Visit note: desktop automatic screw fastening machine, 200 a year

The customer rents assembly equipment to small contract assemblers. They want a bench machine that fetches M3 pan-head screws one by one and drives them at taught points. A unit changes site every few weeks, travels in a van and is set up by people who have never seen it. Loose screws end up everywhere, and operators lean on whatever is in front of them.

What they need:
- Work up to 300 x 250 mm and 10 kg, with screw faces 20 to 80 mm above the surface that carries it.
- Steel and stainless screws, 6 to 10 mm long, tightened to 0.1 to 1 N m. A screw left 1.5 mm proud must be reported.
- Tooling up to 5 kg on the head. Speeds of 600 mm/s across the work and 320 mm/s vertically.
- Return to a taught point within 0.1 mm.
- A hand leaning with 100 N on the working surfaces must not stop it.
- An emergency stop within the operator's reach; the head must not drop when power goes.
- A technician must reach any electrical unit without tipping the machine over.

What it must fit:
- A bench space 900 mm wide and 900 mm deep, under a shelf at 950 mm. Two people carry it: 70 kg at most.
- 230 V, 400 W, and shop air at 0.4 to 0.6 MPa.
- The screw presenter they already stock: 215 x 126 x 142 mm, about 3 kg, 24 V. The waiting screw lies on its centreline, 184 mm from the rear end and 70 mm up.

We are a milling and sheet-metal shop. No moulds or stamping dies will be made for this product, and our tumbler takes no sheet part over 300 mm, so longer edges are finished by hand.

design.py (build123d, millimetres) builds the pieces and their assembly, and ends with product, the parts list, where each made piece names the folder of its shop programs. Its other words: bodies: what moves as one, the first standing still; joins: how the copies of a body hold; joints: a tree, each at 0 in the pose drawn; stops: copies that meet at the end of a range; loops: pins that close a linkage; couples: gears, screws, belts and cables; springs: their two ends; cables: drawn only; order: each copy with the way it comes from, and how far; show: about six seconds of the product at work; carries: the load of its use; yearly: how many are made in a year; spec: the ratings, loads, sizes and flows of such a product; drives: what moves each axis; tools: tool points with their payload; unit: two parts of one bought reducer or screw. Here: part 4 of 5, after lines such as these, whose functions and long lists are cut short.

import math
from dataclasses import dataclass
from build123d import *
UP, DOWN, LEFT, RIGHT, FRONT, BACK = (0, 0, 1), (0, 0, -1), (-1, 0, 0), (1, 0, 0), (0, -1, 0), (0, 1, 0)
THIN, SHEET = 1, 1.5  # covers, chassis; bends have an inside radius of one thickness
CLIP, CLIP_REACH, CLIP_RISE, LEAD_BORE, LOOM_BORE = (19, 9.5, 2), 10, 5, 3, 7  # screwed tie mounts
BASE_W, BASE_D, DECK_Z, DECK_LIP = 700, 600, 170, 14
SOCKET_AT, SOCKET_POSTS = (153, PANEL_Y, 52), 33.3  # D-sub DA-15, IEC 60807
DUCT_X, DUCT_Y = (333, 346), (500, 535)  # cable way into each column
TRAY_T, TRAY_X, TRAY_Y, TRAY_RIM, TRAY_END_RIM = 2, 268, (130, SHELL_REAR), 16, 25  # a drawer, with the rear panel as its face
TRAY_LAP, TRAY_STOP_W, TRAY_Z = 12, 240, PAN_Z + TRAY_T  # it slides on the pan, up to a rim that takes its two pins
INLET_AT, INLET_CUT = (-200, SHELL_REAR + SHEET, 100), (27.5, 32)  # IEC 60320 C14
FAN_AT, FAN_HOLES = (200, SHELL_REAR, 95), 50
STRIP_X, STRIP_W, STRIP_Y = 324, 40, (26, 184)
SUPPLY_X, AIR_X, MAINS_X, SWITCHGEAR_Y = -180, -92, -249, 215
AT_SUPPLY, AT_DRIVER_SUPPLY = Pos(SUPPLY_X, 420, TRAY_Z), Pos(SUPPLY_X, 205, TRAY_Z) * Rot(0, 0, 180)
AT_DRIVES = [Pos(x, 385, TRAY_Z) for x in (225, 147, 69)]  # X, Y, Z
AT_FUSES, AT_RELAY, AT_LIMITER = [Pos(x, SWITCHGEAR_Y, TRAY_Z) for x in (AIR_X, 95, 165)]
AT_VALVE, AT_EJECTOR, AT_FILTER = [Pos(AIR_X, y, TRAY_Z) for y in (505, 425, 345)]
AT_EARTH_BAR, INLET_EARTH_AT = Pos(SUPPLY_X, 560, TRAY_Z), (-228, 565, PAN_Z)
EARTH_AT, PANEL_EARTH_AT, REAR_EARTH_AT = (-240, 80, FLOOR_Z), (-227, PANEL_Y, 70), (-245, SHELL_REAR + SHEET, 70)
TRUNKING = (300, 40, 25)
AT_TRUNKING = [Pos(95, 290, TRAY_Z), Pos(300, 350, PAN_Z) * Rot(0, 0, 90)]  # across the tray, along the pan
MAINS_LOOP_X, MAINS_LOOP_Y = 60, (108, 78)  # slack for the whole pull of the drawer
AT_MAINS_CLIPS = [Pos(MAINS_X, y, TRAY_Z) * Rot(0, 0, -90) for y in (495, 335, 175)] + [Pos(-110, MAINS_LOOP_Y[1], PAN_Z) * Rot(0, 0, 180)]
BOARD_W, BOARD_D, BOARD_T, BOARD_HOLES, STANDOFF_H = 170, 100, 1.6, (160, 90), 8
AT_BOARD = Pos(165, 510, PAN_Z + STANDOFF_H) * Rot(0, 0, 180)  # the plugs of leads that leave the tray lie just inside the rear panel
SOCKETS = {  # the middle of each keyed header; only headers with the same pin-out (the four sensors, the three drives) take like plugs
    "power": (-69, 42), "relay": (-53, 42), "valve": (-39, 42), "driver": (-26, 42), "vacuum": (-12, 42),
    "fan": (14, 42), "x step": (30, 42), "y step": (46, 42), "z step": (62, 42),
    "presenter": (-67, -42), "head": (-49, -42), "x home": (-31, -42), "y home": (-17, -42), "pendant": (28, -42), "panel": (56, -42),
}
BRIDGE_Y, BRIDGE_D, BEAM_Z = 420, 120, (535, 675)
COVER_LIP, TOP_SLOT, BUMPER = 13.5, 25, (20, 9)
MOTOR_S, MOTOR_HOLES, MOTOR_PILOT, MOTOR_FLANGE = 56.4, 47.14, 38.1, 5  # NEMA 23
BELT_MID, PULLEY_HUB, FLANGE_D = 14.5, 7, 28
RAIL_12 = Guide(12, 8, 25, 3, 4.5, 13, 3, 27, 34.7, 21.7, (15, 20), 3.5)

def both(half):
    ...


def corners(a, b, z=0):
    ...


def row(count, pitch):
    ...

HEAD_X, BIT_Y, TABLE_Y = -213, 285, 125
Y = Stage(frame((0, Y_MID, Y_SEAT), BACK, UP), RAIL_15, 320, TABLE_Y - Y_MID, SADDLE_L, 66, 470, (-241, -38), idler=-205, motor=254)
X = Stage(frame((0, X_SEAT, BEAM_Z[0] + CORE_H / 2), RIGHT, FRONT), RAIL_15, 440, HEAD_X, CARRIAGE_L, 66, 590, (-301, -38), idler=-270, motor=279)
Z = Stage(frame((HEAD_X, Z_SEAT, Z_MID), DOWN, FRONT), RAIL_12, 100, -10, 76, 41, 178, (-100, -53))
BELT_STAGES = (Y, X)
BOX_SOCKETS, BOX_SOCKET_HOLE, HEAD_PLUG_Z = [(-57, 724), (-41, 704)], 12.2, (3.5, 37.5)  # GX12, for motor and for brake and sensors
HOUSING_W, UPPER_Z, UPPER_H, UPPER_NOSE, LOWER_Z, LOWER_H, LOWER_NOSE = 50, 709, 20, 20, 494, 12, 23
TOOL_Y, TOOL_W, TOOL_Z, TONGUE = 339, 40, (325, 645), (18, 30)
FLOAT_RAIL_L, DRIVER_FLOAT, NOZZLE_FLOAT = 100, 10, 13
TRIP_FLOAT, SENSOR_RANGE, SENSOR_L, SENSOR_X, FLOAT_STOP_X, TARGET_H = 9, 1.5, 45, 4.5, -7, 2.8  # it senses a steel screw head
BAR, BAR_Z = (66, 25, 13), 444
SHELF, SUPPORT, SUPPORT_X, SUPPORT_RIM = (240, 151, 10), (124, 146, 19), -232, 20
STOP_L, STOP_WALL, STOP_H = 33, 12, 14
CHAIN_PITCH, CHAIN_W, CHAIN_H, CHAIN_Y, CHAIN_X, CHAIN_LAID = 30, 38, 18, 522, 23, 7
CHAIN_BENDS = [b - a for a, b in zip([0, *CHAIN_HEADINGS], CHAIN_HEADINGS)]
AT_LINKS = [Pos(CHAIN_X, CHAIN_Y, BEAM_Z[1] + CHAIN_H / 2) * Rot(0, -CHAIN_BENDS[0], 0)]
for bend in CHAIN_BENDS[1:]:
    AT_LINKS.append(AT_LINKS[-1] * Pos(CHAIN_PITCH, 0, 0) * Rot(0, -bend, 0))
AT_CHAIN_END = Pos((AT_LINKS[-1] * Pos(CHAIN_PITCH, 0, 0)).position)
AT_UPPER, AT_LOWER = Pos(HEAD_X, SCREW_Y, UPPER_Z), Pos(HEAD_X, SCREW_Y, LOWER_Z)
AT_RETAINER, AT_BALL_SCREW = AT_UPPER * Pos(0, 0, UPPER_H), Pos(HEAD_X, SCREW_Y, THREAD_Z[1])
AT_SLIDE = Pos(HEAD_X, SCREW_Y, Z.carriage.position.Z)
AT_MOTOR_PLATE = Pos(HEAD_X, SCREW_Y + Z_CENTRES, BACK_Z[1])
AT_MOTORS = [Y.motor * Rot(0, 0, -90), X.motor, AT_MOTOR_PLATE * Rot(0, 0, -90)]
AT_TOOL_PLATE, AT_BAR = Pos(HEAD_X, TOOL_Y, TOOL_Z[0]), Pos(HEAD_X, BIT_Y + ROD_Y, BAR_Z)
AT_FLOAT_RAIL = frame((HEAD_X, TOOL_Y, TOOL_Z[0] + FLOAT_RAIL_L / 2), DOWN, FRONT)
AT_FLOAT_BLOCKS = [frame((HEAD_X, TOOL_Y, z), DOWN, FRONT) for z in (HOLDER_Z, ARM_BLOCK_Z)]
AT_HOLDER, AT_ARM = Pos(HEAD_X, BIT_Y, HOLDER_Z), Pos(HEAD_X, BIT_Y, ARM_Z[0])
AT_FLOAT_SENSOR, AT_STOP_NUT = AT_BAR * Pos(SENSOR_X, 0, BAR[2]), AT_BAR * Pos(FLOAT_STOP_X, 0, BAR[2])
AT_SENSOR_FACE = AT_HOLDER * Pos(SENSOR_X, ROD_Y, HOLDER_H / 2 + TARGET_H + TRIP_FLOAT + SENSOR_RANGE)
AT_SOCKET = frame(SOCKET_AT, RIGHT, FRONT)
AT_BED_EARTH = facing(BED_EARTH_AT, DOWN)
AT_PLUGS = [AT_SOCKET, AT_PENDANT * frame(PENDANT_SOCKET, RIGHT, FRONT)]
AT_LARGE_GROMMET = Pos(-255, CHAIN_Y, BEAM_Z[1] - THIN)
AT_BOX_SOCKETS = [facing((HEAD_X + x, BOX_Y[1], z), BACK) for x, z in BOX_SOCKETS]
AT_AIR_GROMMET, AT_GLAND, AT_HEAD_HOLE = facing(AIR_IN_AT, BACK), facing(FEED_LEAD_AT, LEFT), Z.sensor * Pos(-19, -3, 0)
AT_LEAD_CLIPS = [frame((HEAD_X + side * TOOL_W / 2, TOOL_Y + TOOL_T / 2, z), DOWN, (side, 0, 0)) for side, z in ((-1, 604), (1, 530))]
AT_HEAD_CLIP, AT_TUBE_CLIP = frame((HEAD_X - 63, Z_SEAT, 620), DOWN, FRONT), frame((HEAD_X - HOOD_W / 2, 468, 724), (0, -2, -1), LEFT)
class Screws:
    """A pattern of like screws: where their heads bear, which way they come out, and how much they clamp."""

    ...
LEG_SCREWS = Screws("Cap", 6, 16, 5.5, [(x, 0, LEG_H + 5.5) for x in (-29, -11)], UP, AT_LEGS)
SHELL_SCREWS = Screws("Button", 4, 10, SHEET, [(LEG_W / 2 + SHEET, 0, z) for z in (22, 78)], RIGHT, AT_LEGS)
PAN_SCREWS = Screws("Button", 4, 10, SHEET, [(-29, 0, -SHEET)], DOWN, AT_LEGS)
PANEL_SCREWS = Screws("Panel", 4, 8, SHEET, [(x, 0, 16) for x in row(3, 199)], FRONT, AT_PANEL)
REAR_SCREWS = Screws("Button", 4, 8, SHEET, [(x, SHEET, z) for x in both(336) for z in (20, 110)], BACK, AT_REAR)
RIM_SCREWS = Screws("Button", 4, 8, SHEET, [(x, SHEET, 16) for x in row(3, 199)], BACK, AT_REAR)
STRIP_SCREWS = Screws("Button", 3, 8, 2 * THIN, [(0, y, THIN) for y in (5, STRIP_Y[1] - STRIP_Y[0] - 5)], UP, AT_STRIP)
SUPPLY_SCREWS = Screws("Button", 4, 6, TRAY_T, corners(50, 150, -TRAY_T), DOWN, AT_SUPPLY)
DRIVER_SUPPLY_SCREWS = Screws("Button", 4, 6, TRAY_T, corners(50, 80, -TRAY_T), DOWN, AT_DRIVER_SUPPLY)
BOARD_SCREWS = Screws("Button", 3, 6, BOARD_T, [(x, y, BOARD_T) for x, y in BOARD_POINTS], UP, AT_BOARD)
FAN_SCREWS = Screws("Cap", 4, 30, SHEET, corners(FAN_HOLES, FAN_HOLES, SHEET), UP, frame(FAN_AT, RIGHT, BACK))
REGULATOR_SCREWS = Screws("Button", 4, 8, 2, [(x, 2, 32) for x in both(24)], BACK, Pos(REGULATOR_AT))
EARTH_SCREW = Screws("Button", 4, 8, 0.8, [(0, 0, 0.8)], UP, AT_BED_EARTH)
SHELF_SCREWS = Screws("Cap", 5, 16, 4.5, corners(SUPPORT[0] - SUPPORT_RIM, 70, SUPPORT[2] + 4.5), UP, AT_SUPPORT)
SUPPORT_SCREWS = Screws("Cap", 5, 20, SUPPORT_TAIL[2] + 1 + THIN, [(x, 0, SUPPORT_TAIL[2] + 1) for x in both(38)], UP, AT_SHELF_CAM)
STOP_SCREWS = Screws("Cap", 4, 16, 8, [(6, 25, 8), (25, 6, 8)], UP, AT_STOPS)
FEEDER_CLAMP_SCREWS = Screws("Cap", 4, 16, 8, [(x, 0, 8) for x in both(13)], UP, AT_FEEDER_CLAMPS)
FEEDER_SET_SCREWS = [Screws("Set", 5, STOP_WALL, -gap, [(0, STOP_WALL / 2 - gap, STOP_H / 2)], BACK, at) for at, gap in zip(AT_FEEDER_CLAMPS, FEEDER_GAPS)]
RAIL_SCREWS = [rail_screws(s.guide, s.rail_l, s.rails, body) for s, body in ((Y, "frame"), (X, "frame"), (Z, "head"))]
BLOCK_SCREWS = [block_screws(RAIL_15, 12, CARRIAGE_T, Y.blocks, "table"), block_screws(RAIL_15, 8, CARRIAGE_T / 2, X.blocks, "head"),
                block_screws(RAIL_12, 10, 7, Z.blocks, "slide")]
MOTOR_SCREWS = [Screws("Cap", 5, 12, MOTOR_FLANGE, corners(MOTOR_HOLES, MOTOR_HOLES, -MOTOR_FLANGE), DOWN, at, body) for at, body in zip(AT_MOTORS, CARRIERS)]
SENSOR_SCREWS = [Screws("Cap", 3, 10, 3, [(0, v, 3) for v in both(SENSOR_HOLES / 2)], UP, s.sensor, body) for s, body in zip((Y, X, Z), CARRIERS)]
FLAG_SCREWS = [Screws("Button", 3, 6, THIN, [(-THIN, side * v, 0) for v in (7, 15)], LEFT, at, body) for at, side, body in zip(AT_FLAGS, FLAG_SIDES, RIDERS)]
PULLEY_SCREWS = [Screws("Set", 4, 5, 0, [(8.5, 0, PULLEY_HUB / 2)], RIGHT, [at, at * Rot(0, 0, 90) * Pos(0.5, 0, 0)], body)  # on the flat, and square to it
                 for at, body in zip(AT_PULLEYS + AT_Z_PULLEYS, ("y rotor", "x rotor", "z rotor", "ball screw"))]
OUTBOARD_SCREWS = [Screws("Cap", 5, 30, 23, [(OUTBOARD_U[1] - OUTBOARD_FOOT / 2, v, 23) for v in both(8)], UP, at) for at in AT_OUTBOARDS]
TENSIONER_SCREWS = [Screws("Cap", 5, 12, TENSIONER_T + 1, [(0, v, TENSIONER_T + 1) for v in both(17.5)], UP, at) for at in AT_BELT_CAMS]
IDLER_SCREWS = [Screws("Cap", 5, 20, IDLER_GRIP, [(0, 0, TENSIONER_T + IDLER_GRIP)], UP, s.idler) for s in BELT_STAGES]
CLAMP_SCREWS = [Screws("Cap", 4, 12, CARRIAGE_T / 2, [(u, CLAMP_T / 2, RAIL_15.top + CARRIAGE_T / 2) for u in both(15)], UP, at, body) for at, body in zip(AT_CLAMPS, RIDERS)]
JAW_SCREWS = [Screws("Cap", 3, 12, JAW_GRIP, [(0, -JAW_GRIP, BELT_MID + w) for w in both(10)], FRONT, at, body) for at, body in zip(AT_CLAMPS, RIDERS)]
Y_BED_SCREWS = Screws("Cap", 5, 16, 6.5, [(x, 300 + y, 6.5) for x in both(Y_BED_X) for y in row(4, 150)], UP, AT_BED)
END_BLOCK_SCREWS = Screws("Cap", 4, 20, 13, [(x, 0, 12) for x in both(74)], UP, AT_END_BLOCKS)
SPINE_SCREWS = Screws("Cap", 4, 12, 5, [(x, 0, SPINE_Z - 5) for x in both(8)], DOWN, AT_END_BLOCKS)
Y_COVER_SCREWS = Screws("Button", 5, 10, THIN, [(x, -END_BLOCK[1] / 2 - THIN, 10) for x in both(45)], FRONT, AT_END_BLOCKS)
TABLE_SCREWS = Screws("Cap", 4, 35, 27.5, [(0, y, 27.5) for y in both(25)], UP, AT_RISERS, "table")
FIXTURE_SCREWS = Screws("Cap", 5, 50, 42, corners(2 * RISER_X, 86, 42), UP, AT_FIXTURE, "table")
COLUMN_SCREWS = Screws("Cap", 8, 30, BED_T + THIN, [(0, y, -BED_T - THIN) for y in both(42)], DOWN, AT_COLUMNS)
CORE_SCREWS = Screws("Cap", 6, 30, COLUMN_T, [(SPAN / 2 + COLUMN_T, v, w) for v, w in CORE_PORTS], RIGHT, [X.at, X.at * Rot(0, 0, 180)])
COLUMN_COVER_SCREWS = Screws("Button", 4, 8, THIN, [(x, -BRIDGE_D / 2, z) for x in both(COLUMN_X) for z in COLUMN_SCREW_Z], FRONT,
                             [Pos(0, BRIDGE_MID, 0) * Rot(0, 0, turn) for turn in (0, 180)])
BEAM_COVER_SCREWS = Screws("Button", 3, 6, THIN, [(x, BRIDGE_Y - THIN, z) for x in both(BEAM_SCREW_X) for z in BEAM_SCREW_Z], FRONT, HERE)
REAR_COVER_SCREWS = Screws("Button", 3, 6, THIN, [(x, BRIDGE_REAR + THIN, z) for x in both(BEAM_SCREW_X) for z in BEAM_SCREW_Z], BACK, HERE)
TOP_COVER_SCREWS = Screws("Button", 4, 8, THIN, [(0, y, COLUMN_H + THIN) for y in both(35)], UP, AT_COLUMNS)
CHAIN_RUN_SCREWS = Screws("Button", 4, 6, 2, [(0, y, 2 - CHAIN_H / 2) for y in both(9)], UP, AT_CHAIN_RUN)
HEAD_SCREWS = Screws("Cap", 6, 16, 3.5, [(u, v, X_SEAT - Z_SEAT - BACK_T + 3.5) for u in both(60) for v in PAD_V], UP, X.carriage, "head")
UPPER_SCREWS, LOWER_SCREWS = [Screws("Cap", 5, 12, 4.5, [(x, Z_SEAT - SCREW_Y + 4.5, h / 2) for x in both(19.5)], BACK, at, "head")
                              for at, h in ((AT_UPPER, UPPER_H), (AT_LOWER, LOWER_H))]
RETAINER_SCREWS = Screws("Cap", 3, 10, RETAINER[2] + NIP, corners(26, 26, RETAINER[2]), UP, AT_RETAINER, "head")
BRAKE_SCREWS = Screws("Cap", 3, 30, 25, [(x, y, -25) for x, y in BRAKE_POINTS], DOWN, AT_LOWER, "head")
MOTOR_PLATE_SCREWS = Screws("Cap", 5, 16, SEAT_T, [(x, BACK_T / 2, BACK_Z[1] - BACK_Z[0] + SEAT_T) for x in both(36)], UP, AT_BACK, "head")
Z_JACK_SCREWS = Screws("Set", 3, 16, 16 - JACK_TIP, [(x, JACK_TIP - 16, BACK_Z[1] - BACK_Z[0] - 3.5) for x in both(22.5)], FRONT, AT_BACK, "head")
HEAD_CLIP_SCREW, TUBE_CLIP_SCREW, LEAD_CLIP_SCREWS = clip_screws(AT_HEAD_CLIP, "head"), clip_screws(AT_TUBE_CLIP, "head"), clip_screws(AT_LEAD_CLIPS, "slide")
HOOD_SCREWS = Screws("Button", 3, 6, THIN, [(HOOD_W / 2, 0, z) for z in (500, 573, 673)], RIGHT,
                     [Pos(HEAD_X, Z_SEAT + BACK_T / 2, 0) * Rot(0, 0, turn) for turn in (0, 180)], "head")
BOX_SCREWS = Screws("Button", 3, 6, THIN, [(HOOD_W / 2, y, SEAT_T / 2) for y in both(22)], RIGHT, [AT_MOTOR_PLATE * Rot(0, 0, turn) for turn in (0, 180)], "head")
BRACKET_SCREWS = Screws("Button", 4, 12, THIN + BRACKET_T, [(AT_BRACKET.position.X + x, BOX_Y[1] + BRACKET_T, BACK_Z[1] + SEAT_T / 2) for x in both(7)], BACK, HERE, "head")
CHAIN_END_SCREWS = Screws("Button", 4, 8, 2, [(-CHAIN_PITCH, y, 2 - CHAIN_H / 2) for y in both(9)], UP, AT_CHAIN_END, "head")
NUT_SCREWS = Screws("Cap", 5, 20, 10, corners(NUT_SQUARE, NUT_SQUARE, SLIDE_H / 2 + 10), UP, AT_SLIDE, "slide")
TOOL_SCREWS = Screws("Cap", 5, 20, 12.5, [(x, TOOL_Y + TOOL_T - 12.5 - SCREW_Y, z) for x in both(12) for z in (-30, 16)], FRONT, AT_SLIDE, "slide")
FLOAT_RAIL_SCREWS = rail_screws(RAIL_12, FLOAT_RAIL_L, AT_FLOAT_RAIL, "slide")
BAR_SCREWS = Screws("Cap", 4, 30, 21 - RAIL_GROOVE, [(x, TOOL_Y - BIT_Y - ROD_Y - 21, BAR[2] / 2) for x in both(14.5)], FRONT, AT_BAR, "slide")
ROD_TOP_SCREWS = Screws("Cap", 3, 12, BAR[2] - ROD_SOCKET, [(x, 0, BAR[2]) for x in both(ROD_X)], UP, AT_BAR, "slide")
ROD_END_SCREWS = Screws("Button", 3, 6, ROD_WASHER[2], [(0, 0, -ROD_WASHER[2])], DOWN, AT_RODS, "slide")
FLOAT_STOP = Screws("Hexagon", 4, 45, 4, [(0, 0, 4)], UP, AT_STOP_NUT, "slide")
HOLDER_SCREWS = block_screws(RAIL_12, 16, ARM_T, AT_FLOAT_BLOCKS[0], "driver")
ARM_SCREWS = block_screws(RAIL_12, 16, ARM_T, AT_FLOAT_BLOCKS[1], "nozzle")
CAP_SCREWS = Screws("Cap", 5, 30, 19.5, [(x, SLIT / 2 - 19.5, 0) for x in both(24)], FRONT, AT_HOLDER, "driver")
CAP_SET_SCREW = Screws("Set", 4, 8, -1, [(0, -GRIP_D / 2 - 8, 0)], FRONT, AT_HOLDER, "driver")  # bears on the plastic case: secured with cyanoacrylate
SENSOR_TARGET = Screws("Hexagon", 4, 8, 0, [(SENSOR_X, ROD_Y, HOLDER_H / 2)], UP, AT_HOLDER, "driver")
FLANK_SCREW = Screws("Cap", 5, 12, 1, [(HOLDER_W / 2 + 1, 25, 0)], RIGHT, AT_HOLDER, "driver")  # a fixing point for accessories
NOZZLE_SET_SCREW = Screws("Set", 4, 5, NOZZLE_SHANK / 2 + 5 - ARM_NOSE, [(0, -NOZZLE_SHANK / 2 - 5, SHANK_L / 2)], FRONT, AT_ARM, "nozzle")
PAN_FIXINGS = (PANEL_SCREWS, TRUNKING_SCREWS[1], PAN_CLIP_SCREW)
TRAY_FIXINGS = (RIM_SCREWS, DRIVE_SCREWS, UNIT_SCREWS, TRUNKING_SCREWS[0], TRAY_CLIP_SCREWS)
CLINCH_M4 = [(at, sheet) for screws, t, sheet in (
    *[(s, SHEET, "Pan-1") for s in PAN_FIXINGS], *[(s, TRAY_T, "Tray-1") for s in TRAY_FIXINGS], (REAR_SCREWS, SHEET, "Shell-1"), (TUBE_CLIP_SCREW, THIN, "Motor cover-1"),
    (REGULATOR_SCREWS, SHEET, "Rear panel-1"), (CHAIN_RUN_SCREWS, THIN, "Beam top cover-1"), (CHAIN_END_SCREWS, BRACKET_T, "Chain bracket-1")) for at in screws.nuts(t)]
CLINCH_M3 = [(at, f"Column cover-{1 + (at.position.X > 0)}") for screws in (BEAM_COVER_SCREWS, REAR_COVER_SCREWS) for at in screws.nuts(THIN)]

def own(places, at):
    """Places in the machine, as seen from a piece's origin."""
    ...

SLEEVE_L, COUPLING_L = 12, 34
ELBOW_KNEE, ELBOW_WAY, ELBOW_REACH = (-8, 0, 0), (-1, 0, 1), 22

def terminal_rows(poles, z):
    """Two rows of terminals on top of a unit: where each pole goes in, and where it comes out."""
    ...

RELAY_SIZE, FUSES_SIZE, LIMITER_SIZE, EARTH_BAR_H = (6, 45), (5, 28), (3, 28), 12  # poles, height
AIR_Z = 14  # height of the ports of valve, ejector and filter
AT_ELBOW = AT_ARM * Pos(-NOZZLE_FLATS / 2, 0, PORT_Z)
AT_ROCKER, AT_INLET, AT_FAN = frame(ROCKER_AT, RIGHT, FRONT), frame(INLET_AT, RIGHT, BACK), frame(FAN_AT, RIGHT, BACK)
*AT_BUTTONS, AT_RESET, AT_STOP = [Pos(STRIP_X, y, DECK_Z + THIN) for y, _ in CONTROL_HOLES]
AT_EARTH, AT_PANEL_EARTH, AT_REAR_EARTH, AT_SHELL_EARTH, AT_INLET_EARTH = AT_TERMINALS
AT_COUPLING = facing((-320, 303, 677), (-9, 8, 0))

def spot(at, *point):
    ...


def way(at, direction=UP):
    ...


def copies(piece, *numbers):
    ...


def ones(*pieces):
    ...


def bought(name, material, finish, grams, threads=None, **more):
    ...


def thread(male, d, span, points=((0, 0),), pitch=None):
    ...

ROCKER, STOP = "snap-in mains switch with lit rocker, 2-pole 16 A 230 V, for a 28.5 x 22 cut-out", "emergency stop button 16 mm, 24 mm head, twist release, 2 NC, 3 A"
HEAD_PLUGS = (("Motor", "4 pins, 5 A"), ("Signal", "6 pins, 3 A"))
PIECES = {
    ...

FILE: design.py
    "Start button": bought("panel push button 19 mm, momentary, 5 A", "stainless steel", "stainless steel", 22, thread(True, 19, (0, -16), pitch=1)),
    "Reset button": bought("panel push button 12 mm, momentary, 2 A", "stainless steel", "stainless steel", 9, thread(True, 12, (0, -16), pitch=1)),
    "Emergency stop": bought(STOP, "PA6", "#e8b418 plastic", 14, thread(True, 16, (0, -14), pitch=1)), "Emergency stop head": bought(STOP, "PA6", "#a3121c plastic", 5),
    **{f"{name} nut": bought(f"panel nut M{d} x 1", "brass", "chrome", grams, thread(False, d, (0, h), pitch=1))
       for name, d, h, grams in (("Start button", 19, 3, 3), ("Reset button", 12, 3, 1.4), ("Socket", 12, 3, 1.4), ("Emergency stop", 16, 4, 3))},
    "Power supply": bought("switch-mode power supply 230 V to 24 V 350 W, 14.6 A, in a vented case", "aluminium", "aluminium", 760, thread(False, 4, (0, 6), corners(50, 150))),
    "Driver supply": bought("screwdriver power supply 230 V to 24 V 75 W, with a stop link in its output, start and torque signals", "aluminium", "black paint", 340, thread(False, 4, (0, 6), corners(50, 80))),
    "Stepper drive": bought("microstepping driver, 20 to 50 V, 4.2 A", "aluminium", "black paint", 230),
    "Stop relay": bought("force-guided safety relay, 4 NO + 2 NC, 6 A, coil 24 V 0.5 W, in a screw-terminal socket", "PBT", "black plastic", 90),
    "Fuse block": bought("blade fuse block with 0 V bus, four fuses 3 A, 32 V", "PBT", "black plastic", 70),
    "Inrush limiter": bought("inrush limiter module, three wirewound resistors 0.82 ohm 5 W", "PBT", "black plastic", 35),
    "Earth bar": bought("earth terminal bar, 4 ways", "brass", "brass", 45),
    "Wire duct": bought("slotted wiring duct 40 x 25, cut to 300", "PVC", "grey plastic", 55),
    **{f"{name} socket": bought(f"GX aviation connector, 12 mm panel socket, {pins}", "zinc", "chrome", 6, thread(True, 12, (-THIN, 8.5), pitch=1)) for name, pins in HEAD_PLUGS},
    **{f"{name} plug": bought(f"GX aviation plug GX12, {pins}", "zinc", "chrome", 11.5, thread(False, 12, (HEAD_PLUG_Z[0], 8.5), pitch=1)) for name, pins in HEAD_PLUGS},
    "Air valve": bought("pneumatic solenoid valve 3/2, 24 V 3 W, closed at rest, 6 mm push-in ports", "aluminium", "aluminium", 120),
    "Ejector": bought("vacuum ejector with silencer and vacuum switch 24 V, 6 mm push-in ports", "aluminium", "aluminium", 95),
    "Vacuum filter": bought("inline vacuum filter with holder, 6 mm push-in ports", "PC", "white plastic", 20),
    "Regulator": bought("air filter regulator with gauge and bracket, 0.05 to 0.85 MPa", "aluminium", "dark grey paint", 260),
    "Fan": bought("axial fan 60 x 60 x 25, 24 V 2 W, 38 m3/h", "PBT", "black plastic", 60),
    "Nest pin": bought("half-length grooved pin 4 x 16, ISO 8745", "steel", "steel", 1.6),  # its three ridges aren't drawn
    "Earth terminal": bought("ring terminal M4, 1.5 mm2", "copper", "zinc steel", 0.7),
    "Large grommet": bought("rubber grommet, bore 22, for a 26 mm hole in 1 mm sheet", "rubber", "black rubber", 2),
    "Beam grommet": bought("rubber grommet, bore 12, for a 16 mm hole in a 4 mm wall", "rubber", "black rubber", 1.3),
    "Head grommet": bought("rubber grommet, bore 12, for a 16 mm hole in a 10 mm wall", "rubber", "black rubber", 1.9),
    "Duct grommet": bought("rubber grommet strip for 1 mm sheet, cut to 90", "rubber", "black rubber", 0.4),
    "Cable gland": bought("nylon cable gland with an insert for two 4 mm leads, M16 x 1.5", "PA6", "black plastic", 6, thread(True, 16, (0, -8), pitch=1.5)),
    "Gland nut": bought("nylon gland nut M16 x 1.5", "PA6", "black plastic", 1.2, thread(False, 16, (0, 5), pitch=1.5)),
    "Cable tie": bought("nylon cable tie, 3.6 wide, tail cut off", "PA6", "black plastic", 0.4),
    "Cable clamp": bought("self-adhesive cable clamp for an 18 x 10 bundle", "PA6", "white plastic", 1.9),
    "Lead clip": bought("screw-fixed cable tie mount M4, with its tie round a 3 mm lead", "PA6", "white plastic", 0.6),
    "Loom clip": bought("screw-fixed cable tie mount M4, with its tie round a 7 mm bundle", "PA6", "white plastic", 0.6),
    "Washer M3": bought("large washer M3, ISO 7093, 3.2 x 9 x 0.8", "steel", "zinc steel", 0.35),
    "Cover pad": bought("self-adhesive rubber pad 20 x 9", "rubber", "black rubber", 3.3),
    "Small grommet": bought("rubber grommet, bore 10, for a 14 mm hole in 1.5 mm sheet", "rubber", "black rubber", 1),
    **{name: {"bought": standard} for name, standard in (
        ("Standoff", "STANDOFF M3x8"), ("Earth stud", "STUD M4x12"), ("Dowel", "ISO2338 6x16"), ("Nut M10", "ISO4032 M10"),
        ("Nut M4", "ISO4032 M4"), ("Clinch nut M3", "CLINCH M3"), ("Clinch nut M4", "CLINCH M4"), ("Washer M5", "ISO7089 M5"),
        ("Long dowel", "ISO2338 6x35"), ("Small dowel", "ISO2338 4x12"), ("Tray pin", "STUD M4x12"))},
    **{s.piece: {"bought": s.standard, "finish": "stainless steel" if s.kind == "Button" else "blackened steel"} for s in Screws.patterns},
}
PIECES["Spring bar"]["threads"] = thread(False, 4, (BAR[2], 0), [spot(at) for at in own([AT_STOP_NUT], AT_BAR)])

# ---- What moves as one
DRIVER_PARTS = ones("Driver case", "Driver lever", "Driver switch", "Driver nose", "Driver bend guard", "Driver lead sleeve")
LINKS = [f"link {k + 1}" for k in range(len(AT_LINKS))]


def clinched(sheet):
    return [f"Clinch nut M{d}-{k + 1}" for d, nuts in ((3, CLINCH_M3), (4, CLINCH_M4)) for k, (_, host) in enumerate(nuts) if host == sheet]


BODIES = {
    "frame": ["Bed-1"],
    "table": [*ones("Saddle", "Table", "Fixture", "Belt clamp", "Belt jaw", "Y flag", "Small dowel"), *copies("Y block", 1, 2, 3, 4), *copies("Riser", 1, 2),
              *copies("Nest pin", 1, 2, 3, 4), *copies("Dowel", 5, 6), *copies("Long dowel", 1, 2), "Lock pin-1"],
    "head": [*ones("Carriage", "Back plate", "Upper housing", "Lower housing", "Bearing retainer", "Tail bearing outer ring", "Brake", "Motor plate", "Z belt",
                   "Hood", "Motor cover", "Chain bracket", "Chain end"), *copies("X block", 1, 2, 3, 4), *copies("Z rail", 1, 2), *copies("Buffer", 1, 2),
             *copies("Fixed bearing outer ring", 1, 2), *copies("Dowel", 7, 8), *clinched("Chain bracket-1"), *clinched("Motor cover-1"),
             *ones("Motor socket", "Motor plug", "Signal socket", "Signal plug"), *copies("Socket nut", 1, 2), *copies("Loom clip", 5, 6),
             "Belt clamp-2", "Belt jaw-2", "Small dowel-2", "Home flag-1", "Home sensor-3", "Motor-2", "Head grommet-1", "Cable tie-2", "Lock pin-2"],
    "slide": [*ones("Z slide", "Ball nut", "Z flag", "Tool plate", "Float rail", "Spring bar", "Short rod", "Long rod", "Float sensor", "Nut M4"), *copies("Lead clip", 1, 2),
              *copies("Z block", 1, 2, 3, 4), *copies("Washer M3", 1, 2), *copies("Sensor nut", 1, 2), *copies("Driver spring", 1, 2)],
    "driver": [*ones("Driver holder", "Driver cap", "Float block", "Driver coupling"), *DRIVER_PARTS, "Washer M5-9"],
    "nozzle": [*ones("Nozzle arm", "Nozzle", "Bit seal", "Elbow", "Elbow collar", "Nozzle spring"), "Float block-2"],
    "spindle": ["Driver spindle-1"],
    "y rotor": ["Y rotor-1", "Drive pulley-1", "Pulley bearing inner ring-1"], "x rotor": ["Rotor-1", "Drive pulley-2", "Pulley bearing inner ring-2"],
    "z rotor": ["Rotor-2", "Z pulley-1"],
    "y idler": ["Idler-1", *copies("Idler bearing outer ring", 1, 2)], "x idler": ["Idler-2", *copies("Idler bearing outer ring", 3, 4)],
    "ball screw": [*ones("Ball screw", "Bearing lock nut", "Tail bearing inner ring", "Brake disc"), *copies("Fixed bearing inner ring", 1, 2), "Z pulley-2"],
    **{name: [f"Chain link-{k + 1}"] for k, name in enumerate(LINKS)},
}
for pattern in Screws.patterns:
    BODIES[pattern.body] += pattern.names

# Set screws that bear on metal and the screws of idlers, belt jaws, brake and guide rods, and the locking pins, go in with medium thread locker, which is no join here
JOINS = [
    *[[nut, host, "press"] for host in sorted({host for _, host in CLINCH_M3 + CLINCH_M4}) for nut in clinched(host)],
    *[[name, "Tray-1", "press"] for name in [*copies("Standoff", 1, 2, 3, 4, 5, 6), *copies("Tray pin", 1, 2), "Earth stud-5"]], ["Earth stud-1", "Pan-1", "press"],
    *[[f"Dowel-{k + 1}", host, "press"] for k, host in enumerate(["Bed-1"] * 4 + ["Table-1"] * 2 + ["Carriage-1"] * 2 + ["Bed-1"] * 2)],
    *[[f"Small dowel-{k + 1}", host, "press"] for k, host in enumerate(copies("Belt clamp", 1, 2) + ["Beam core-1"] * 4)],
    *[[pin, "Saddle-1", "press"] for pin in copies("Long dowel", 1, 2)],
    ["Pulley bearing inner ring-1", "Y rotor-1", "glue"], ["Pulley bearing inner ring-2", "Rotor-1", "glue"],
    *[[pin, "Fixture-1", "press"] for pin in copies("Nest pin", 1, 2, 3, 4)],
    *[[f"Idler bearing outer ring-{k + 1}", f"Idler-{k // 2 + 1}", "press"] for k in range(4)],  # a light fit, with retaining compound
    ["Earth stud-2", "Front panel-1", "press"], ["Earth stud-3", "Rear panel-1", "press"], ["Earth stud-4", "Shell-1", "press"],
    ["Tail bearing inner ring-1", "Ball screw-1", "press"],  # the journal comes ground k5, and is drawn at 10
    *[[name, "Beam core-1", "glue"] for name in [*copies("Cover pad", 1, 2, 3), "Cable clamp-1"]],
    ["Cable tie-1", "Chain run-1", "tie"], ["Cable tie-2", "Chain end-1", "tie"],
    ["Mains switch-1", "Front panel-1", "snap"], ["Mains inlet-1", "Rear panel-1", "snap"],
    ["Driver case-1", "Driver cap-1", "clamp"], ["Driver case-1", "Driver holder-1", "clamp"],
    ["Presenter housing-1", "Shelf-1", "rests"],  # and is pressed against its stops by the shelf clamps' screws
    ["Pendant case-1", "Deck-1", "rests"],
]


def joint(name, kind, on, moves, at, axis, **more):
    return {"name": name, "type": kind, "on": on, "moves": moves, "at": spot(at), "axis": list(axis), **more}


Z_RANGE = [-Z.range[1], -Z.range[0]]
JOINTS = [
    joint("y", "slide", "frame", "table", Y.carriage, BACK, range=Y.range),
    joint("x", "slide", "frame", "head", X.carriage, RIGHT, range=X.range),
    joint("z", "slide", "head", "slide", AT_SLIDE, UP, range=Z_RANGE, after={"x": 90}),  # the whole stroke is free once the head has left the presenter
    joint("driver float", "slide", "slide", "driver", AT_FLOAT_BLOCKS[0], UP, range=[0, DRIVER_FLOAT]),
    joint("nozzle float", "slide", "slide", "nozzle", AT_FLOAT_BLOCKS[1], UP, range=[0, NOZZLE_FLOAT]),  # beyond this it lifts the driver with it
    joint("spindle", "hinge", "driver", "spindle", AT_HOLDER * Pos(0, 0, -35), DOWN),
    joint("y motor", "hinge", "frame", "y rotor", Y.motor, DOWN),
    joint("x motor", "hinge", "frame", "x rotor", X.motor, BACK),
    joint("z motor", "hinge", "head", "z rotor", AT_MOTOR_PLATE, UP),
    joint("y idler", "hinge", "frame", "y idler", Y.idler * Pos(0, 0, BELT_MID), DOWN),
    joint("x idler", "hinge", "frame", "x idler", X.idler * Pos(0, 0, BELT_MID), BACK),
    joint("ball screw", "hinge", "head", "ball screw", AT_BALL_SCREW, UP),
    *[joint(f"chain {k + 1}", "hinge", (["frame"] + LINKS)[k], LINKS[k], at, FRONT, range=[(-8 if k else 0) - bend, 45 - bend], limp=True)
      for k, (at, bend) in enumerate(zip(AT_LINKS, CHAIN_BENDS))],
]


# ---- Order of assembly

def put(names, source=UP, travel=60):
    return {"put": [names] if isinstance(names, str) else names, "from": list(source), "travel": travel}


def by_direction(names, places, travel):
    steps = {}
    for name, at in zip(names, places):
        steps.setdefault(tuple(way(at)), []).append(name)
    return [put(group, source, travel) for source, group in steps.items()]


def drive(*patterns):
    return [step for s in patterns for step in by_direction(s.names, s.seats, s.length + 2)]


def rail_steps(name, guide, rail_l, rails, blocks, screws):
    """Rails with their blocks on them; the blocks are run from end to end to uncover the screws."""
    steps = [put([f"{name} rail-{i + 1}", *copies(f"{name} block", 2 * i + 1, 2 * i + 2)], way(at)) for i, at in enumerate(rails)]
    left, end = dict(zip(screws.names, own(screws.seats, rails[0]))), (rail_l - guide.block_l) / 2
    for parked in ((end - guide.block_l, end), (-end, guide.block_l - end), (-end, end)):
        free = [screw for screw, at in left.items() if all(abs(at.position.X - u) > guide.block_l / 2 + 0.92 * guide.screw for u in parked)]
        aside = {f"{name} block-{k + 1}": way(rails[0], (parked[k % 2] - at.position.X, 0, 0)) for k, at in enumerate(own(blocks, rails[0]))}
        left = {screw: at for screw, at in left.items() if screw not in free}
        if free:
            steps.append({**put(free, way(rails[0]), screws.length + 2), "aside": aside})
    return steps


def clinch(sheet):
    return by_direction(clinched(sheet), [at for at, host in CLINCH_M3 + CLINCH_M4 if host == sheet], 6)


def unit(name, steps, source, travel):
    return [{"group": name, "steps": steps}, put(f"@{name}", source, travel)]


def bearing(name, n):
    return [f"{name} bearing {ring} ring-{n}" for ring in ("inner", "outer")]


def belt_stage_steps(k, axis, motor):
    stage, n = BELT_STAGES[k], k + 1
    up, down, inward = way(stage.at), way(stage.at, DOWN), way(stage.at, FRONT)
    idler = [put(f"Idler-{n}"), *[put(bearing("Idler", 2 * k + i), up) for i in (1, 2)]]
    return [
        *rail_steps(axis, stage.guide, stage.rail_l, stage.rails, stage.blocks, RAIL_SCREWS[k]),
        put(f"Cam screw-{n}", up), put(f"Home sensor-{n}", up), *drive(SENSOR_SCREWS[k]),
        *unit(f"{axis} motor", [put(motor), put(f"Drive pulley-{n}", up), *drive(PULLEY_SCREWS[k]), put(bearing("Pulley", n), up)], down, 100), *drive(MOTOR_SCREWS[k]),
        *unit(f"{axis} tensioner", [put(f"Tensioner-{n}"), put(f"Idler pin-{n}", up), *unit(f"{axis} idler", idler, up, 60),
                                    put(f"Washer M5-{4 + n}", up), *drive(IDLER_SCREWS[k])], up, 60),
        # The belt gets its clamp on the bench, and is laid round both pulleys while the loose tensioner is lifted off its cam
        *unit(f"{axis} belt", [put(f"Belt clamp-{n}"), put(f"Small dowel-{n}", up), put(f"{axis} belt-1", inward), put(f"Belt jaw-{n}", inward, 12), *drive(JAW_SCREWS[k])], up, 60),
        put(f"Pulley bracket-{n}", up), *drive(OUTBOARD_SCREWS[k]),  # with the belt slack, so that the shaft lines it up
        put(copies("Washer M5", 2 * k + 1, 2 * k + 2), up), *drive(TENSIONER_SCREWS[k]),  # once the cam has drawn a run to 160 N on Y, 110 N on X
    ]


BALL_SCREW_STEPS = [
    put(ones("Ball screw", "Ball nut")), put("Z slide-1", DOWN, 200), *drive(NUT_SCREWS), put("Z flag-1"), *drive(FLAG_SCREWS[2]),
    *unit("fixed bearing", [put("Upper housing-1"), *[put(bearing("Fixed", k)) for k in (1, 2)]], UP, 70),
    put("Bearing lock nut-1"), put("Bearing retainer-1"), *drive(RETAINER_SCREWS),
    *unit("tail bearing", [put("Lower housing-1"), put(bearing("Tail", 1), DOWN)], DOWN, 60),
    put(ones("Brake", "Brake disc"), DOWN), *drive(BRAKE_SCREWS),
]

TOOL_STEPS = [
    put("Tool plate-1"), *rail_steps("Float", RAIL_12, FLOAT_RAIL_L, [AT_FLOAT_RAIL], AT_FLOAT_BLOCKS, FLOAT_RAIL_SCREWS),
    put("Spring bar-1", FRONT), *drive(BAR_SCREWS), put("Nut M4-1"), *drive(FLOAT_STOP),
    put("Sensor nut-1"), put("Float sensor-1"), put("Sensor nut-2", DOWN, 30),
    put("Lead clip-1", LEFT), put("Lead clip-2", RIGHT), *drive(LEAD_CLIP_SCREWS),
    # Holder and arm are each held against their block's reference edge while they are tightened, which lines the nozzle up with the bit
    *unit("holder", [put("Driver holder-1"), put("Washer M5-9", RIGHT), *drive(FLANK_SCREW, SENSOR_TARGET)], FRONT, 60), *drive(HOLDER_SCREWS),
    put("Nozzle arm-1", FRONT), *drive(ARM_SCREWS),
    put([*copies("Driver spring", 1, 2), "Nozzle spring-1"], FRONT), put(ones("Short rod", "Long rod"), DOWN, 170), *drive(ROD_TOP_SCREWS),
    put(copies("Washer M3", 1, 2), DOWN), *drive(ROD_END_SCREWS),
    put("Bit seal-1", DOWN), put("Nozzle-1", DOWN), *drive(NOZZLE_SET_SCREW), put(ones("Elbow", "Elbow collar"), LEFT),
]
HEAD_STEPS = [
    put("Back plate-1"), *rail_steps("Z", Z.guide, Z.rail_l, Z.rails, Z.blocks, RAIL_SCREWS[2]),
    put(copies("Buffer", 1, 2), FRONT), put("Home sensor-3", FRONT), *drive(SENSOR_SCREWS[2]), put("Head grommet-1", BACK),
    put("Loom clip-5", FRONT), *drive(HEAD_CLIP_SCREW),
    *unit("ball screw", BALL_SCREW_STEPS, FRONT, 80), *drive(BLOCK_SCREWS[2], UPPER_SCREWS, LOWER_SCREWS),
    *unit("Z motor", [put("Motor plate-1"), put(["Motor-2", "Rotor-2"], DOWN), *drive(MOTOR_SCREWS[2])], UP, 80),
    put(copies("Z pulley", 1, 2)), {"put": ["Z belt-1"], "in_place": "wound"},  # both pulleys go down their shafts with the belt round them
    *drive(*PULLEY_SCREWS[2:], Z_JACK_SCREWS, MOTOR_PLATE_SCREWS),
]
PAN_STEPS = [
    put("Pan-1"), *clinch("Pan-1"), put("Earth stud-1", DOWN, 20), put("Earth terminal-1"), put("Nut M4-2"),
    put(["Wire duct-2", "Loom clip-4"]), *drive(*PAN_FIXINGS[1:]),
    *unit("front panel", [put("Front panel-1"), put("Earth stud-2", FRONT), put("Earth terminal-2", BACK), put("Nut M4-3", BACK)], FRONT, 60),
    *drive(PANEL_SCREWS), put(ones("Mains switch", "Mains switch rocker"), FRONT),
    put("Pendant socket-1", BACK, 20), put(copies("Jack post", 1, 2), FRONT),
]
REAR_STEPS = [
    put("Rear panel-1"), *clinch("Rear panel-1"), put("Earth stud-3", BACK), put("Earth terminal-3", FRONT), put("Nut M4-4", FRONT),
    put("Mains inlet-1", BACK), put("Small grommet-1", BACK),
    put("Fan-1", FRONT), *drive(FAN_SCREWS), put(copies("Nut M4", 7, 8, 9, 10), FRONT), put("Regulator-1", BACK), *drive(REGULATOR_SCREWS),
]
TRAY_STEPS = [
    put("Tray-1"), *clinch("Tray-1"), put([*copies("Standoff", 1, 2, 3, 4, 5, 6), "Earth stud-5"], DOWN, 20), put(copies("Tray pin", 1, 2), BACK, 20),
    put("Earth terminal-5"), put("Nut M4-6"), put([*ones("Earth bar", "Fuse block", "Inrush limiter", "Wire duct"), *copies("Loom clip", 1, 2, 3)]),
    put([*ones("Power supply", "Driver supply", "Stop relay", "Air valve", "Ejector", "Vacuum filter", "Controller board"), *copies("Stepper drive", 1, 2, 3)]),
    *drive(SUPPLY_SCREWS, DRIVER_SUPPLY_SCREWS, BOARD_SCREWS, *TRAY_FIXINGS[1:]), *unit("rear panel", REAR_STEPS, BACK, 80), *drive(RIM_SCREWS),
]
ORDER = [
    put("Bed-1"), put(copies("Dowel", 1, 2, 3, 4, 9, 10)), put(copies("Leg", 1, 2, 3, 4), DOWN), *drive(LEG_SCREWS), put("Earth terminal-6", DOWN), *drive(EARTH_SCREW),
    *unit("Y stage", [put("Y bed-1"), *belt_stage_steps(0, "Y", ones("Y motor", "Y rotor"))], DOWN, 170), *drive(Y_BED_SCREWS),
    put("Deck-1"), put(copies("Duct grommet", 1, 2)), put("Button plate-1"), *drive(STRIP_SCREWS),
    put([*copies("Start button", 1, 2), "Reset button-1"]), put(ones("Emergency stop", "Emergency stop head")),
    put([*copies("Start button nut", 1, 2), *ones("Reset button nut", "Emergency stop nut")], DOWN, 38),
    *unit("saddle", [put("Saddle-1"), put(copies("Long dowel", 1, 2)), put("Y flag-1", FRONT), *drive(FLAG_SCREWS[0])], UP, 60), *drive(BLOCK_SCREWS[0], CLAMP_SCREWS[0]),
    *unit("spine", [put("Cover spine-1"), put(copies("End block", 1, 2), DOWN), *drive(SPINE_SCREWS),
                    put(copies("End buffer", 1, 2), BACK), put(copies("Buffer spacer", 1, 2), FRONT), put(copies("End buffer", 3, 4), FRONT)], UP, 60),
    *drive(END_BLOCK_SCREWS), put("Y cover-1"), *drive(Y_COVER_SCREWS),
    put(copies("Riser", 1, 2)), *unit("table", [put("Table-1"), put(copies("Dowel", 5, 6))], UP, 60), *drive(TABLE_SCREWS), put("Lock pin-1", RIGHT),
    put("Cam screw-3"), put("Shelf support-1"), put(copies("Washer M5", 7, 8)), *drive(SUPPORT_SCREWS), put("Shelf-1"), *drive(SHELF_SCREWS),
    put(copies("Corner stop", 1, 2, 3, 4)), *drive(STOP_SCREWS), put(copies("Shelf clamp", 1, 2)), *drive(FEEDER_CLAMP_SCREWS),
    *unit("bridge", [put("Beam core-1"), put(copies("Small dowel", 3, 4), RIGHT), put(copies("Small dowel", 5, 6), LEFT), put("Beam grommet-1", BACK),
                     *belt_stage_steps(1, "X", ones("Motor", "Rotor")),
                     *unit("carriage", [put("Carriage-1"), put(copies("Dowel", 7, 8), FRONT), put("Lock pin-2", DOWN), put("Home flag-1", LEFT), *drive(FLAG_SCREWS[1])], FRONT, 60),
                     *drive(BLOCK_SCREWS[1], CLAMP_SCREWS[1]),
                     *unit("right column", [put("Column-1"), put(copies("End buffer", 7, 8), LEFT)], RIGHT, 60),
                     *unit("left column", [put("Column-2"), put(copies("End buffer", 5, 6), RIGHT)], LEFT, 60), *drive(CORE_SCREWS)], UP, 60),
    *drive(COLUMN_SCREWS),
    *unit("shell", [put("Shell-1"), *clinch("Shell-1"), put("Cable gland-1", LEFT), put("Gland nut-1", RIGHT),
                    put("Earth stud-4", LEFT), put("Earth terminal-4", RIGHT), put("Nut M4-5", RIGHT)], DOWN, 160), *drive(SHELL_SCREWS),
    *unit("pan", PAN_STEPS, DOWN, 100), *drive(PAN_SCREWS),
    *[step for k in (1, 2, 3, 4) for step in unit(f"foot {k}", [put([f"Foot-{k}", f"Foot pad-{k}"]), put(f"Nut M10-{k}")], DOWN, 40)],
    # The harness is threaded plugs first through grommet and column window, and laid down the open columns before their covers go on
    put(copies("Cover pad", 1, 2, 3)), put("Cable clamp-1", BACK),
    {"group": "top cover", "steps": [put("Beam top cover-1"), *clinch("Beam top cover-1"), put("Large grommet-1")]},
    {"put": ["@top cover"], "path": [[0, 0, BUMPER[1]], [0, 140, 0]]}, *drive(TOP_COVER_SCREWS),
    *unit("head", HEAD_STEPS, FRONT, 120), *drive(HEAD_SCREWS), *unit("tool", TOOL_STEPS, FRONT, 60), *drive(TOOL_SCREWS),
    *unit("motor cover", [put("Motor cover-1"), *clinch("Motor cover-1"), put(ones("Motor socket", "Signal socket"), FRONT, 20), put(copies("Socket nut", 1, 2), BACK),
                          put("Loom clip-6", LEFT), *drive(TUBE_CLIP_SCREW)], BACK, 100), *drive(BOX_SCREWS),
    *unit("chain bracket", [put("Chain bracket-1"), *clinch("Chain bracket-1")], BACK, 60), *drive(BRACKET_SCREWS),
    put("Chain run-1", BACK), *drive(CHAIN_RUN_SCREWS),
    # The chain comes snapped together, and is laid on with its cables in it
    *[{"put": [name], "in_place": "threaded"} for name in [*copies("Chain link", *range(1, len(LINKS) + 1)), "Chain end-1"]], *drive(CHAIN_END_SCREWS),
    {"put": copies("Cable tie", 1, 2), "in_place": "tied"}, put(ones("Motor plug", "Signal plug"), BACK),
    *[step for k, side in ((1, LEFT), (2, RIGHT)) for step in unit(f"column cover {k}", [put(f"Column cover-{k}"), *clinch(f"Column cover-{k}")], side, 60)],
    *drive(COLUMN_COVER_SCREWS, REAR_COVER_SCREWS), put("Hood-1", UP, 330), *drive(HOOD_SCREWS), put("Beam cover-1", RIGHT, BASE_W + 10), *drive(BEAM_COVER_SCREWS),
    put([*DRIVER_PARTS, "Driver spindle-1"], UP, 200), put("Driver cap-1", FRONT), *drive(CAP_SCREWS, CAP_SET_SCREW), put("Driver coupling-1", LEFT),
    *unit("tray", TRAY_STEPS, BACK, 490), *drive(REAR_SCREWS),
    {"put": ones(*[name for name in PIECES if name.startswith("Presenter")]), "path": [[0, 0, STOP_H + 1], [-SHELF[0], 0, 0]],
     "aside": {name: [0, 0, Z_RANGE[1]] for body in ("slide", "driver", "nozzle", "spindle") for name in BODIES[body]}}, *drive(*FEEDER_SET_SCREWS),
    *unit("fixture", [put("Fixture-1"), put(copies("Nest pin", 1, 2, 3, 4))], UP, 60), *drive(FIXTURE_SCREWS),
    put(ones("Pendant case", "Pendant screen", "Pendant keypad")),
    *[put(names, way(at), 30) for k, at in enumerate(AT_PLUGS) for names in (f"Pendant plug-{k + 1}", copies("Jack screw", 2 * k + 1, 2 * k + 2))],
]


# ---- Wiring and air lines

def bent(body, d, points):
    """Straight runs between the points, each corner rounded to a little over three diameters."""
    points = [Vector(*p) for p in points]
    ways = [(b - a).normalized() for a, b in zip(points, points[1:])]
    through = [(points[0], ways[0])]
    for corner, before, after in zip(points[1:], ways, ways[1:]):
        tangent = (3 * d + 1) * math.tan(math.radians(before.get_angle(after)) / 2)
        through += [(corner - before * tangent, before), (corner + after * tangent, after)]
    return [[body, list(p), list(w)] for p, w in [*through, (points[-1], ways[-1])]]


def hanging(first, body, points, last):
    """A free loop through the points, between two held ends."""
    chain = [Vector(*p) for p in (first[1], *points, last[1])]
    return [first, *[[body, list(p), list((b - a).normalized())] for a, p, b in zip(chain, chain[1:], chain[2:])], last]


def cable(d, colour, through):
    return {"d": d, "finish": f"{colour} plastic", "through": through}


def wire(d, colour, *points):
    return cable(d, colour, bent("frame", d, points))


def level(point, z):
    return [point[0], point[1], z]


def hop(d, colour, a, b, z, *past):
    """From one terminal to another, across the base at the height z."""
    return wire(d, colour, a, level(a, z), *[level(p, z) for p in past], level(b, z), b)


def header(name, dx=0):
    return spot(AT_BOARD, SOCKETS[name][0] + dx, SOCKETS[name][1], BOARD_T)


def through_chain(d, source, z, across, inward):
    """From the base up the left column and along the drag chain to its end on the head."""
    y, duct, rise = CHAIN_Y + across, -sum(DUCT_X) / 2 - inward, AT_LARGE_GROMMET.position.X - 5 - inward
    run, cross = BEAM_Z[1] + CHAIN_H / 2 + inward, X.at.position.Z + 10 + inward
    fixed = bent("frame", d, [*source, (duct, y, z), (duct, y, cross), (rise, y, cross), (rise, y, run), (CHAIN_X - CHAIN_PITCH / 2, y, run)])
    links = [[body, spot(at, CHAIN_PITCH / 2, across, inward), way(at, RIGHT)] for body, at in zip(LINKS, AT_LINKS)]
    return [*fixed, *links, ["head", spot(AT_CHAIN_END, -CHAIN_PITCH - 20, across, -inward), list(LEFT)]]


def to_head(d, terminal, z, across, inward, socket):
    """Through the chain to a plug on the motor cover."""
    *chain, end = through_chain(d, [terminal, level(terminal, z), level(PAST_Y_MOTOR, z)], z, across, inward)
    behind = spot(socket, 0, 0, HEAD_PLUG_Z[1] + 18)
    return cable(d, "black", chain + bent("head", d, [end[1], Vector(*end[1]) - (28, 0, 0), level(behind, 765), behind, spot(socket, 0, 0, HEAD_PLUG_Z[1])]))


def lane(duct, k, x):
    """A point of the kth wire in a duct."""
    return spot(duct, x, 4 * (k % 8) - 14, 8 + 4 * (k // 8))


def across_tray(k, d, colour, left, right):
    """From the tray's left half to its right half, through the duct under the Y motor's lane."""
    mouth = lane(AT_TRUNKING[0], k, -TRUNKING[0] / 2 - 13)
    out = (right[0], *mouth[1:])
    return wire(d, colour, left, level(left, WIRE_Z), level(mouth, WIRE_Z), mouth, out, level(out, WIRE_Z), level(right, WIRE_Z), right)


def to_front(k, d, colour, pin, *points):
    """From a header sideways, so that it swings with the tray, and along the duct on the pan."""
    rear, front = [lane(AT_TRUNKING[1], k, end * (TRUNKING[0] / 2 + 13)) for end in (1, -1)]
    return wire(d, colour, pin, level(pin, WIRE_Z), level(rear, WIRE_Z), rear, front, level(front, WIRE_Z), *points)


def mains_core(k, colour, start, end):
    """One of the five cores in the sleeve along the tray's left edge and round the slack loop behind the front panel."""
    side, up = 2.15 * math.cos(k * math.tau / 5), 2.15 * math.sin(k * math.tau / 5)
    x, out, back, z = MAINS_X + side, MAINS_LOOP_Y[0] + side, MAINS_LOOP_Y[1] - side, TRAY_Z + CLIP_RISE + LOOM_BORE / 2 + up
    return wire(2.5, colour, *start, (x, *start[-1][1:]), (x, start[-1][1] - 15, z), (x, out, z), (MAINS_LOOP_X + side, out, z - TRAY_T),
                (MAINS_LOOP_X + side, back, z - TRAY_T), (AT_MAINS_CLIPS[3].position.X - 30, back, z - TRAY_T), *end)


def clipped(clip, bore, along=0, side=0):
    """A point on the line through a tie mount's eye."""
    return spot(clip, CLIP_REACH + along, side, CLIP_RISE + bore / 2)


def down_the_head(side, z):
    """From the signal socket through the back plate's grommet, and down through its clip."""
    x, eye = HEAD_HOLE[0] + 2 * side, clipped(AT_HEAD_CLIP, LOOM_BORE, 0, 1.5 * side)
    return [*SIGNAL_TAIL, (x, 435, HEAD_HOLE[2]), (x, 380, HEAD_HOLE[2]), (eye[0], 380, 688), level(eye, 650), level(eye, z)]


PAST_Y_MOTOR, WIRE_Z = (40, 490), 98
MAIN = [spot(AT_SUPPLY, x, -99.5, 20) for x in row(9, 9.5)]  # L, N, earth, three 0 V, three 24 V
TOOL_SUPPLY = [spot(AT_DRIVER_SUPPLY, -x, -57, 20) for x in row(9, 9.5)]  # L, N, earth, a gap, stop link out and in, signals, a gap, driver
RELAY_IN, RELAY_OUT = [[spot(AT_RELAY, *p) for p in side] for side in terminal_rows(*RELAY_SIZE)]  # three drives, screwdriver, read-back, coil
ZERO_BUS, FUSED = [[spot(AT_FUSES, *p) for p in side] for side in terminal_rows(*FUSES_SIZE)]  # three drives, board, feed
LIMITER_IN, LIMITER_OUT = [[spot(AT_LIMITER, *p) for p in side] for side in terminal_rows(*LIMITER_SIZE)]
EARTH_BAR = [spot(AT_EARTH_BAR, x, 0, EARTH_BAR_H) for x in row(4, 8)]  # frame, rear panel, both supplies
INLET_TABS = [spot(AT_INLET, x, 0, -53) for x in (-7, 7, 0)]  # L, N, earth
ROCKER_TABS = [spot(AT_ROCKER, x, y, -26) for x in both(5) for y in both(5.5)]  # L and N out, L and N in; the lower pole switches L, the upper N
STOP_TABS = [spot(AT_STOP, x, y, -34) for y in both(3.5) for x in both(3.5)]  # in and out of the 24 V contact, then of the 5 V contact
STOP_PINS = [header("panel", dx) for dx in row(8, 2.5)[4:]]  # pins 5 to 8
DRIVE_PLUS, DRIVE_MINUS, DRIVE_MOTOR, DRIVE_STEP = [[spot(at, -33, y, 20) for at in AT_DRIVES] for y in (-38, -28, -5, 30)]
Y_LEAD, X_LEAD, Z_LEAD = [spot(at, 0, -MOTOR_S / 2 - 1.5, 8 - length) for at, length in zip(AT_MOTORS, (76, 56, 56))]
X_HOME, Z_HOME, HEAD_HOLE = spot(X.sensor), spot(Z.sensor), spot(AT_HEAD_HOLE)
MOTOR_TAIL, SIGNAL_TAIL = [[spot(at, 0, 0, z) for z in (-8, -24)] for at in AT_BOX_SOCKETS]
DRIVER_RUN = through_chain(5, [TOOL_SUPPLY[8], level(TOOL_SUPPLY[8], 112)], 112, 6, -1.5)
TUBE_RUN = through_chain(6, [spot(AT_FILTER, 0, -30, AIR_Z), spot(AT_FILTER, 0, -55, AIR_Z), level(spot(AT_FILTER, 0, -55, 0), 126)], 126, 0, -1.5)
ELBOW_MOUTH = spot(AT_ELBOW, *(Vector(ELBOW_KNEE) + Vector(ELBOW_WAY).normalized() * ELBOW_REACH))
DUCT_MID = sum(DUCT_X) / 2
TUBE_HELD = [["head", clipped(AT_TUBE_CLIP, LOOM_BORE, along), way(AT_TUBE_CLIP, RIGHT)] for along in (-15, 4)]
TUBE_BOW = ["head", [-326, 325, 637], [0.15, -1, -0.8]]
COUPLED = [["driver", spot(AT_COUPLING, 0, 0, z), way(AT_COUPLING, DOWN)] for z in (COUPLING_L, 0)]
LOOP_Z, SENSOR_TOP = 540, spot(AT_SENSOR_FACE, 0, 0, SENSOR_L)
LEAD_UP, LEAD_DOWN = [clipped(at, LEAD_BORE) for at in AT_LEAD_CLIPS]
LOOP_SPAN = Vector(*level(LEAD_UP, LOOP_Z)) - Vector(*down_the_head(1, LOOP_Z)[-1])
FLOAT_LOOP = [  # a hanging loop of ten diameters' radius between two clips, then over the tool plate and down to the sensor
    ["slide", down_the_head(1, LOOP_Z)[-1], list(DOWN)],
    ["slide", list(Vector(*level(LEAD_UP, LOOP_Z - LOOP_SPAN.length / 2)) - LOOP_SPAN / 2), list(LOOP_SPAN.normalized())],
    *bent("slide", 3, [level(LEAD_UP, LOOP_Z), level(LEAD_UP, TOOL_Z[1] + 8), level(LEAD_DOWN, TOOL_Z[1] + 8), level(LEAD_DOWN, 460), (HEAD_X + 21, 326, 460),
                       (HEAD_X - 18, 326, 468), (HEAD_X - 18, 322, 494), level(SENSOR_TOP, 494), SENSOR_TOP])]

# Supply rails
#   230 V 2 A: fused, filtered inlet > two-pole rocker > screwdriver supply and 24 V supply, sleeved and clipped along the left, away from all low voltage.
#   Earth: inlet > a stud of its own on the bare tray; the bar beside it > each supply, the rear panel and the pan's stud > front panel, shell and bed.
#   24 V 14.6 A > fuse block, on 2.5 mm2. Fuse 4, always on: controller board (1.3 A with fan, pendant, presenter, sensors, valve, relay and brake).
#   Fuses 1 to 3 > poles 1 to 3 of the stop relay (6 A) > a 0.82 ohm resistor each (25 A inrush) > the 4.2 A stepper drivers, set to the motors' 2.8 A; each draws 2.3 A at most.
#   24 V 2.5 A from the screwdriver supply, through pole 4 of the stop relay: the screwdriver.
#   5 V 0.1 A from the board's regulator: processor, step outputs, RS-232.
# One contact of the emergency stop feeds the coils of the stop relay and the Z brake, so drives and screwdriver drop and the brake closes; the other feeds the step
# outputs, so that no pulse gets past a stuck relay. The board reads both, and the relay's force-guided NC contact, and re-arms only after all three have dropped.
# Y motor: driver 2, inside the base. X motor: driver 1, right column. Z motor: driver 3, left column, chain and motor plug.
# Brake, Z home and float sensor: head header, left column, chain and signal plug. X home: left column. Y home: through the Y bed.
# Fan, valve, vacuum switch, presenter, buttons, pendant and the screwdriver's start and torque signals: their headers on the board; every input has an optocoupler.
# Grey and thick black cables have several cores, and the 6 mm lines are air tubes; each is one line, and neither the mains sleeve nor the board's plugs are drawn
CABLES = [
    *[c for k, colour in enumerate(("brown", "blue")) for c in (
        mains_core(k, colour, [INLET_TABS[k], (INLET_TABS[k][0], 530, INLET_AT[2])], [Vector(*ROCKER_TABS[2 + k]) + (0, 30, 0), ROCKER_TABS[2 + k]]),
        mains_core(2 + k, colour, [TOOL_SUPPLY[k], level(TOOL_SUPPLY[k], 72 + 3 * k)], [Vector(*ROCKER_TABS[k]) + (0, 30, 0), ROCKER_TABS[k]]),
        hop(2.5, colour, TOOL_SUPPLY[k], MAIN[k], 66))],
    wire(2.5, "green", INLET_TABS[2], (INLET_AT[0], 525, INLET_AT[2]), level(spot(AT_INLET_EARTH, 5.2, 0, 0), 62), spot(AT_INLET_EARTH, 5.2, 0, 0.8)),
    mains_core(4, "green", [EARTH_BAR[0], level(EARTH_BAR[0], 58)], [(-190, 90, 60), level(spot(AT_EARTH, 5.2, 0, 0), 60), spot(AT_EARTH, 5.2, 0, 0.8)]),
    wire(2.5, "green", EARTH_BAR[1], level(EARTH_BAR[1], REAR_EARTH_AT[2]), spot(AT_REAR_EARTH, 5.2, 0, 25), spot(AT_REAR_EARTH, 5.2, 0, 0.8)),
    hop(2.5, "green", EARTH_BAR[2], MAIN[2], 63), hop(2.5, "green", EARTH_BAR[3], TOOL_SUPPLY[2], 66),
    wire(2.5, "green", spot(AT_EARTH, 0, -5.2, 0.8), spot(AT_EARTH, 0, -5.2, 30), spot(AT_PANEL_EARTH, 5.2, 0, 30), spot(AT_PANEL_EARTH, 5.2, 0, 0.8)),
    wire(2.5, "green", spot(AT_EARTH, -5.2, 0, 0.8), spot(AT_EARTH, -5.2, 0, 30), spot(AT_SHELL_EARTH, 5.2, 0, 40), spot(AT_SHELL_EARTH, 5.2, 0, 0.8)),
    wire(2.5, "green", spot(AT_EARTH, 0, 5.2, 0.8), spot(AT_EARTH, 0, 5.2, 40), spot(AT_BED_EARTH, 5.2, 0, 40), spot(AT_BED_EARTH, 5.2, 0, 0.8)),
    hop(3.5, "red", MAIN[8], FUSED[4], 84), hop(3.5, "black", MAIN[5], ZERO_BUS[4], 78),
    *[across_tray(k, *run) for k, run in enumerate([
        *[(2.5, "red", a, b) for a, b in zip(FUSED, [*RELAY_IN[:3], header("power", -2)])],
        *[(2.5, "black", a, b) for a, b in zip(ZERO_BUS, [*DRIVE_MINUS, header("power", 2)])],
        (2.5, "orange", TOOL_SUPPLY[4], RELAY_IN[3]), (2.5, "orange", TOOL_SUPPLY[5], RELAY_OUT[3]), (3, "grey", TOOL_SUPPLY[6], header("driver")),
        (3, "grey", spot(AT_VALVE, 0, 0, 56), header("valve")), (3, "grey", spot(AT_EJECTOR, 0, -11, 44), header("vacuum"))])],
    *[c for k, axis in enumerate("xyz") for c in (
        hop(2.5, "red", RELAY_OUT[k], LIMITER_IN[k], 86), hop(2.5, "red", LIMITER_OUT[k], DRIVE_PLUS[k], 72), hop(3.5, "grey", header(f"{axis} step"), DRIVE_STEP[k], 70))],
    *[hop(2, colour, header("relay", dx), terminal, 84)
      for colour, dx, terminal in (("red", -5, RELAY_IN[5]), ("black", -2.5, RELAY_OUT[5]), ("white", 2.5, RELAY_IN[4]), ("white", 5, RELAY_OUT[4]))],
    *[wire(1.5, colour, header("fan", dx), level(header("fan", dx), FAN_AT[2] + dx), spot(AT_FAN, -29.3, -dx, -25))
      for colour, dx in (("red", -1.25), ("black", 1.25))],
    *[to_front(k, *run) for k, run in enumerate([
        *[(2, colour, pin, level(tab, 112), tab) for colour, pin, tab in zip(("red", "red", "white", "white"), STOP_PINS, STOP_TABS)],
        *[(3, "grey", header("panel"), level(tab, 108), tab) for tab in (spot(at, d / 4, 0, -37) for at, d in ((AT_BUTTONS[1], 19), (AT_RESET, 12)))],
        (3, "grey", header("panel"), (STRIP_X - 12, 85, 112), (STRIP_X - 5, 66, 128), spot(AT_BUTTONS[0], -19 / 4, 1.4, -36)),
        (4, "grey", header("pendant"), (SOCKET_AT[0], 60, SOCKET_AT[2]), spot(AT_SOCKET, 0, 0, -14)),
        (3, "grey", header("y home"), level(spot(Y.sensor), WIRE_Z), spot(Y.sensor))])],
    wire(5, "black", DRIVE_MOTOR[1], level(DRIVE_MOTOR[1], 82), (0, 470, 82), Y_LEAD),
    wire(5, "black", DRIVE_MOTOR[0], level(DRIVE_MOTOR[0], 110), (DUCT_MID, X_LEAD[1], 110), (DUCT_MID, X_LEAD[1], 553), level(X_LEAD, 553), X_LEAD),
    wire(3, "grey", header("x home"), level(header("x home"), 108), level(PAST_Y_MOTOR, 108), (-DUCT_MID, 507, 108), (-DUCT_MID, 507, 480), (-DUCT_MID + 4, 519, 530),
         (-DUCT_MID + 4, 519, X_HOME[2]), (X_HOME[0], 519, X_HOME[2]), X_HOME),
    to_head(5, DRIVE_MOTOR[2], 120, -6, -1.5, AT_BOX_SOCKETS[0]), to_head(4.5, header("head"), 116, 3.2, 2.7, AT_BOX_SOCKETS[1]),
    cable(5, "black", bent("head", 5, [*MOTOR_TAIL, Z_LEAD])),
    cable(3, "grey", bent("head", 3, [*SIGNAL_TAIL, (Z_HOME[0], 435, Z_HOME[2]), Z_HOME])),
    cable(3, "grey", bent("head", 3, [*down_the_head(-1, LOWER_Z - 22), spot(AT_LOWER, -19, 13, -22)])),
    cable(3, "grey", bent("head", 3, down_the_head(1, 600)) + FLOAT_LOOP),
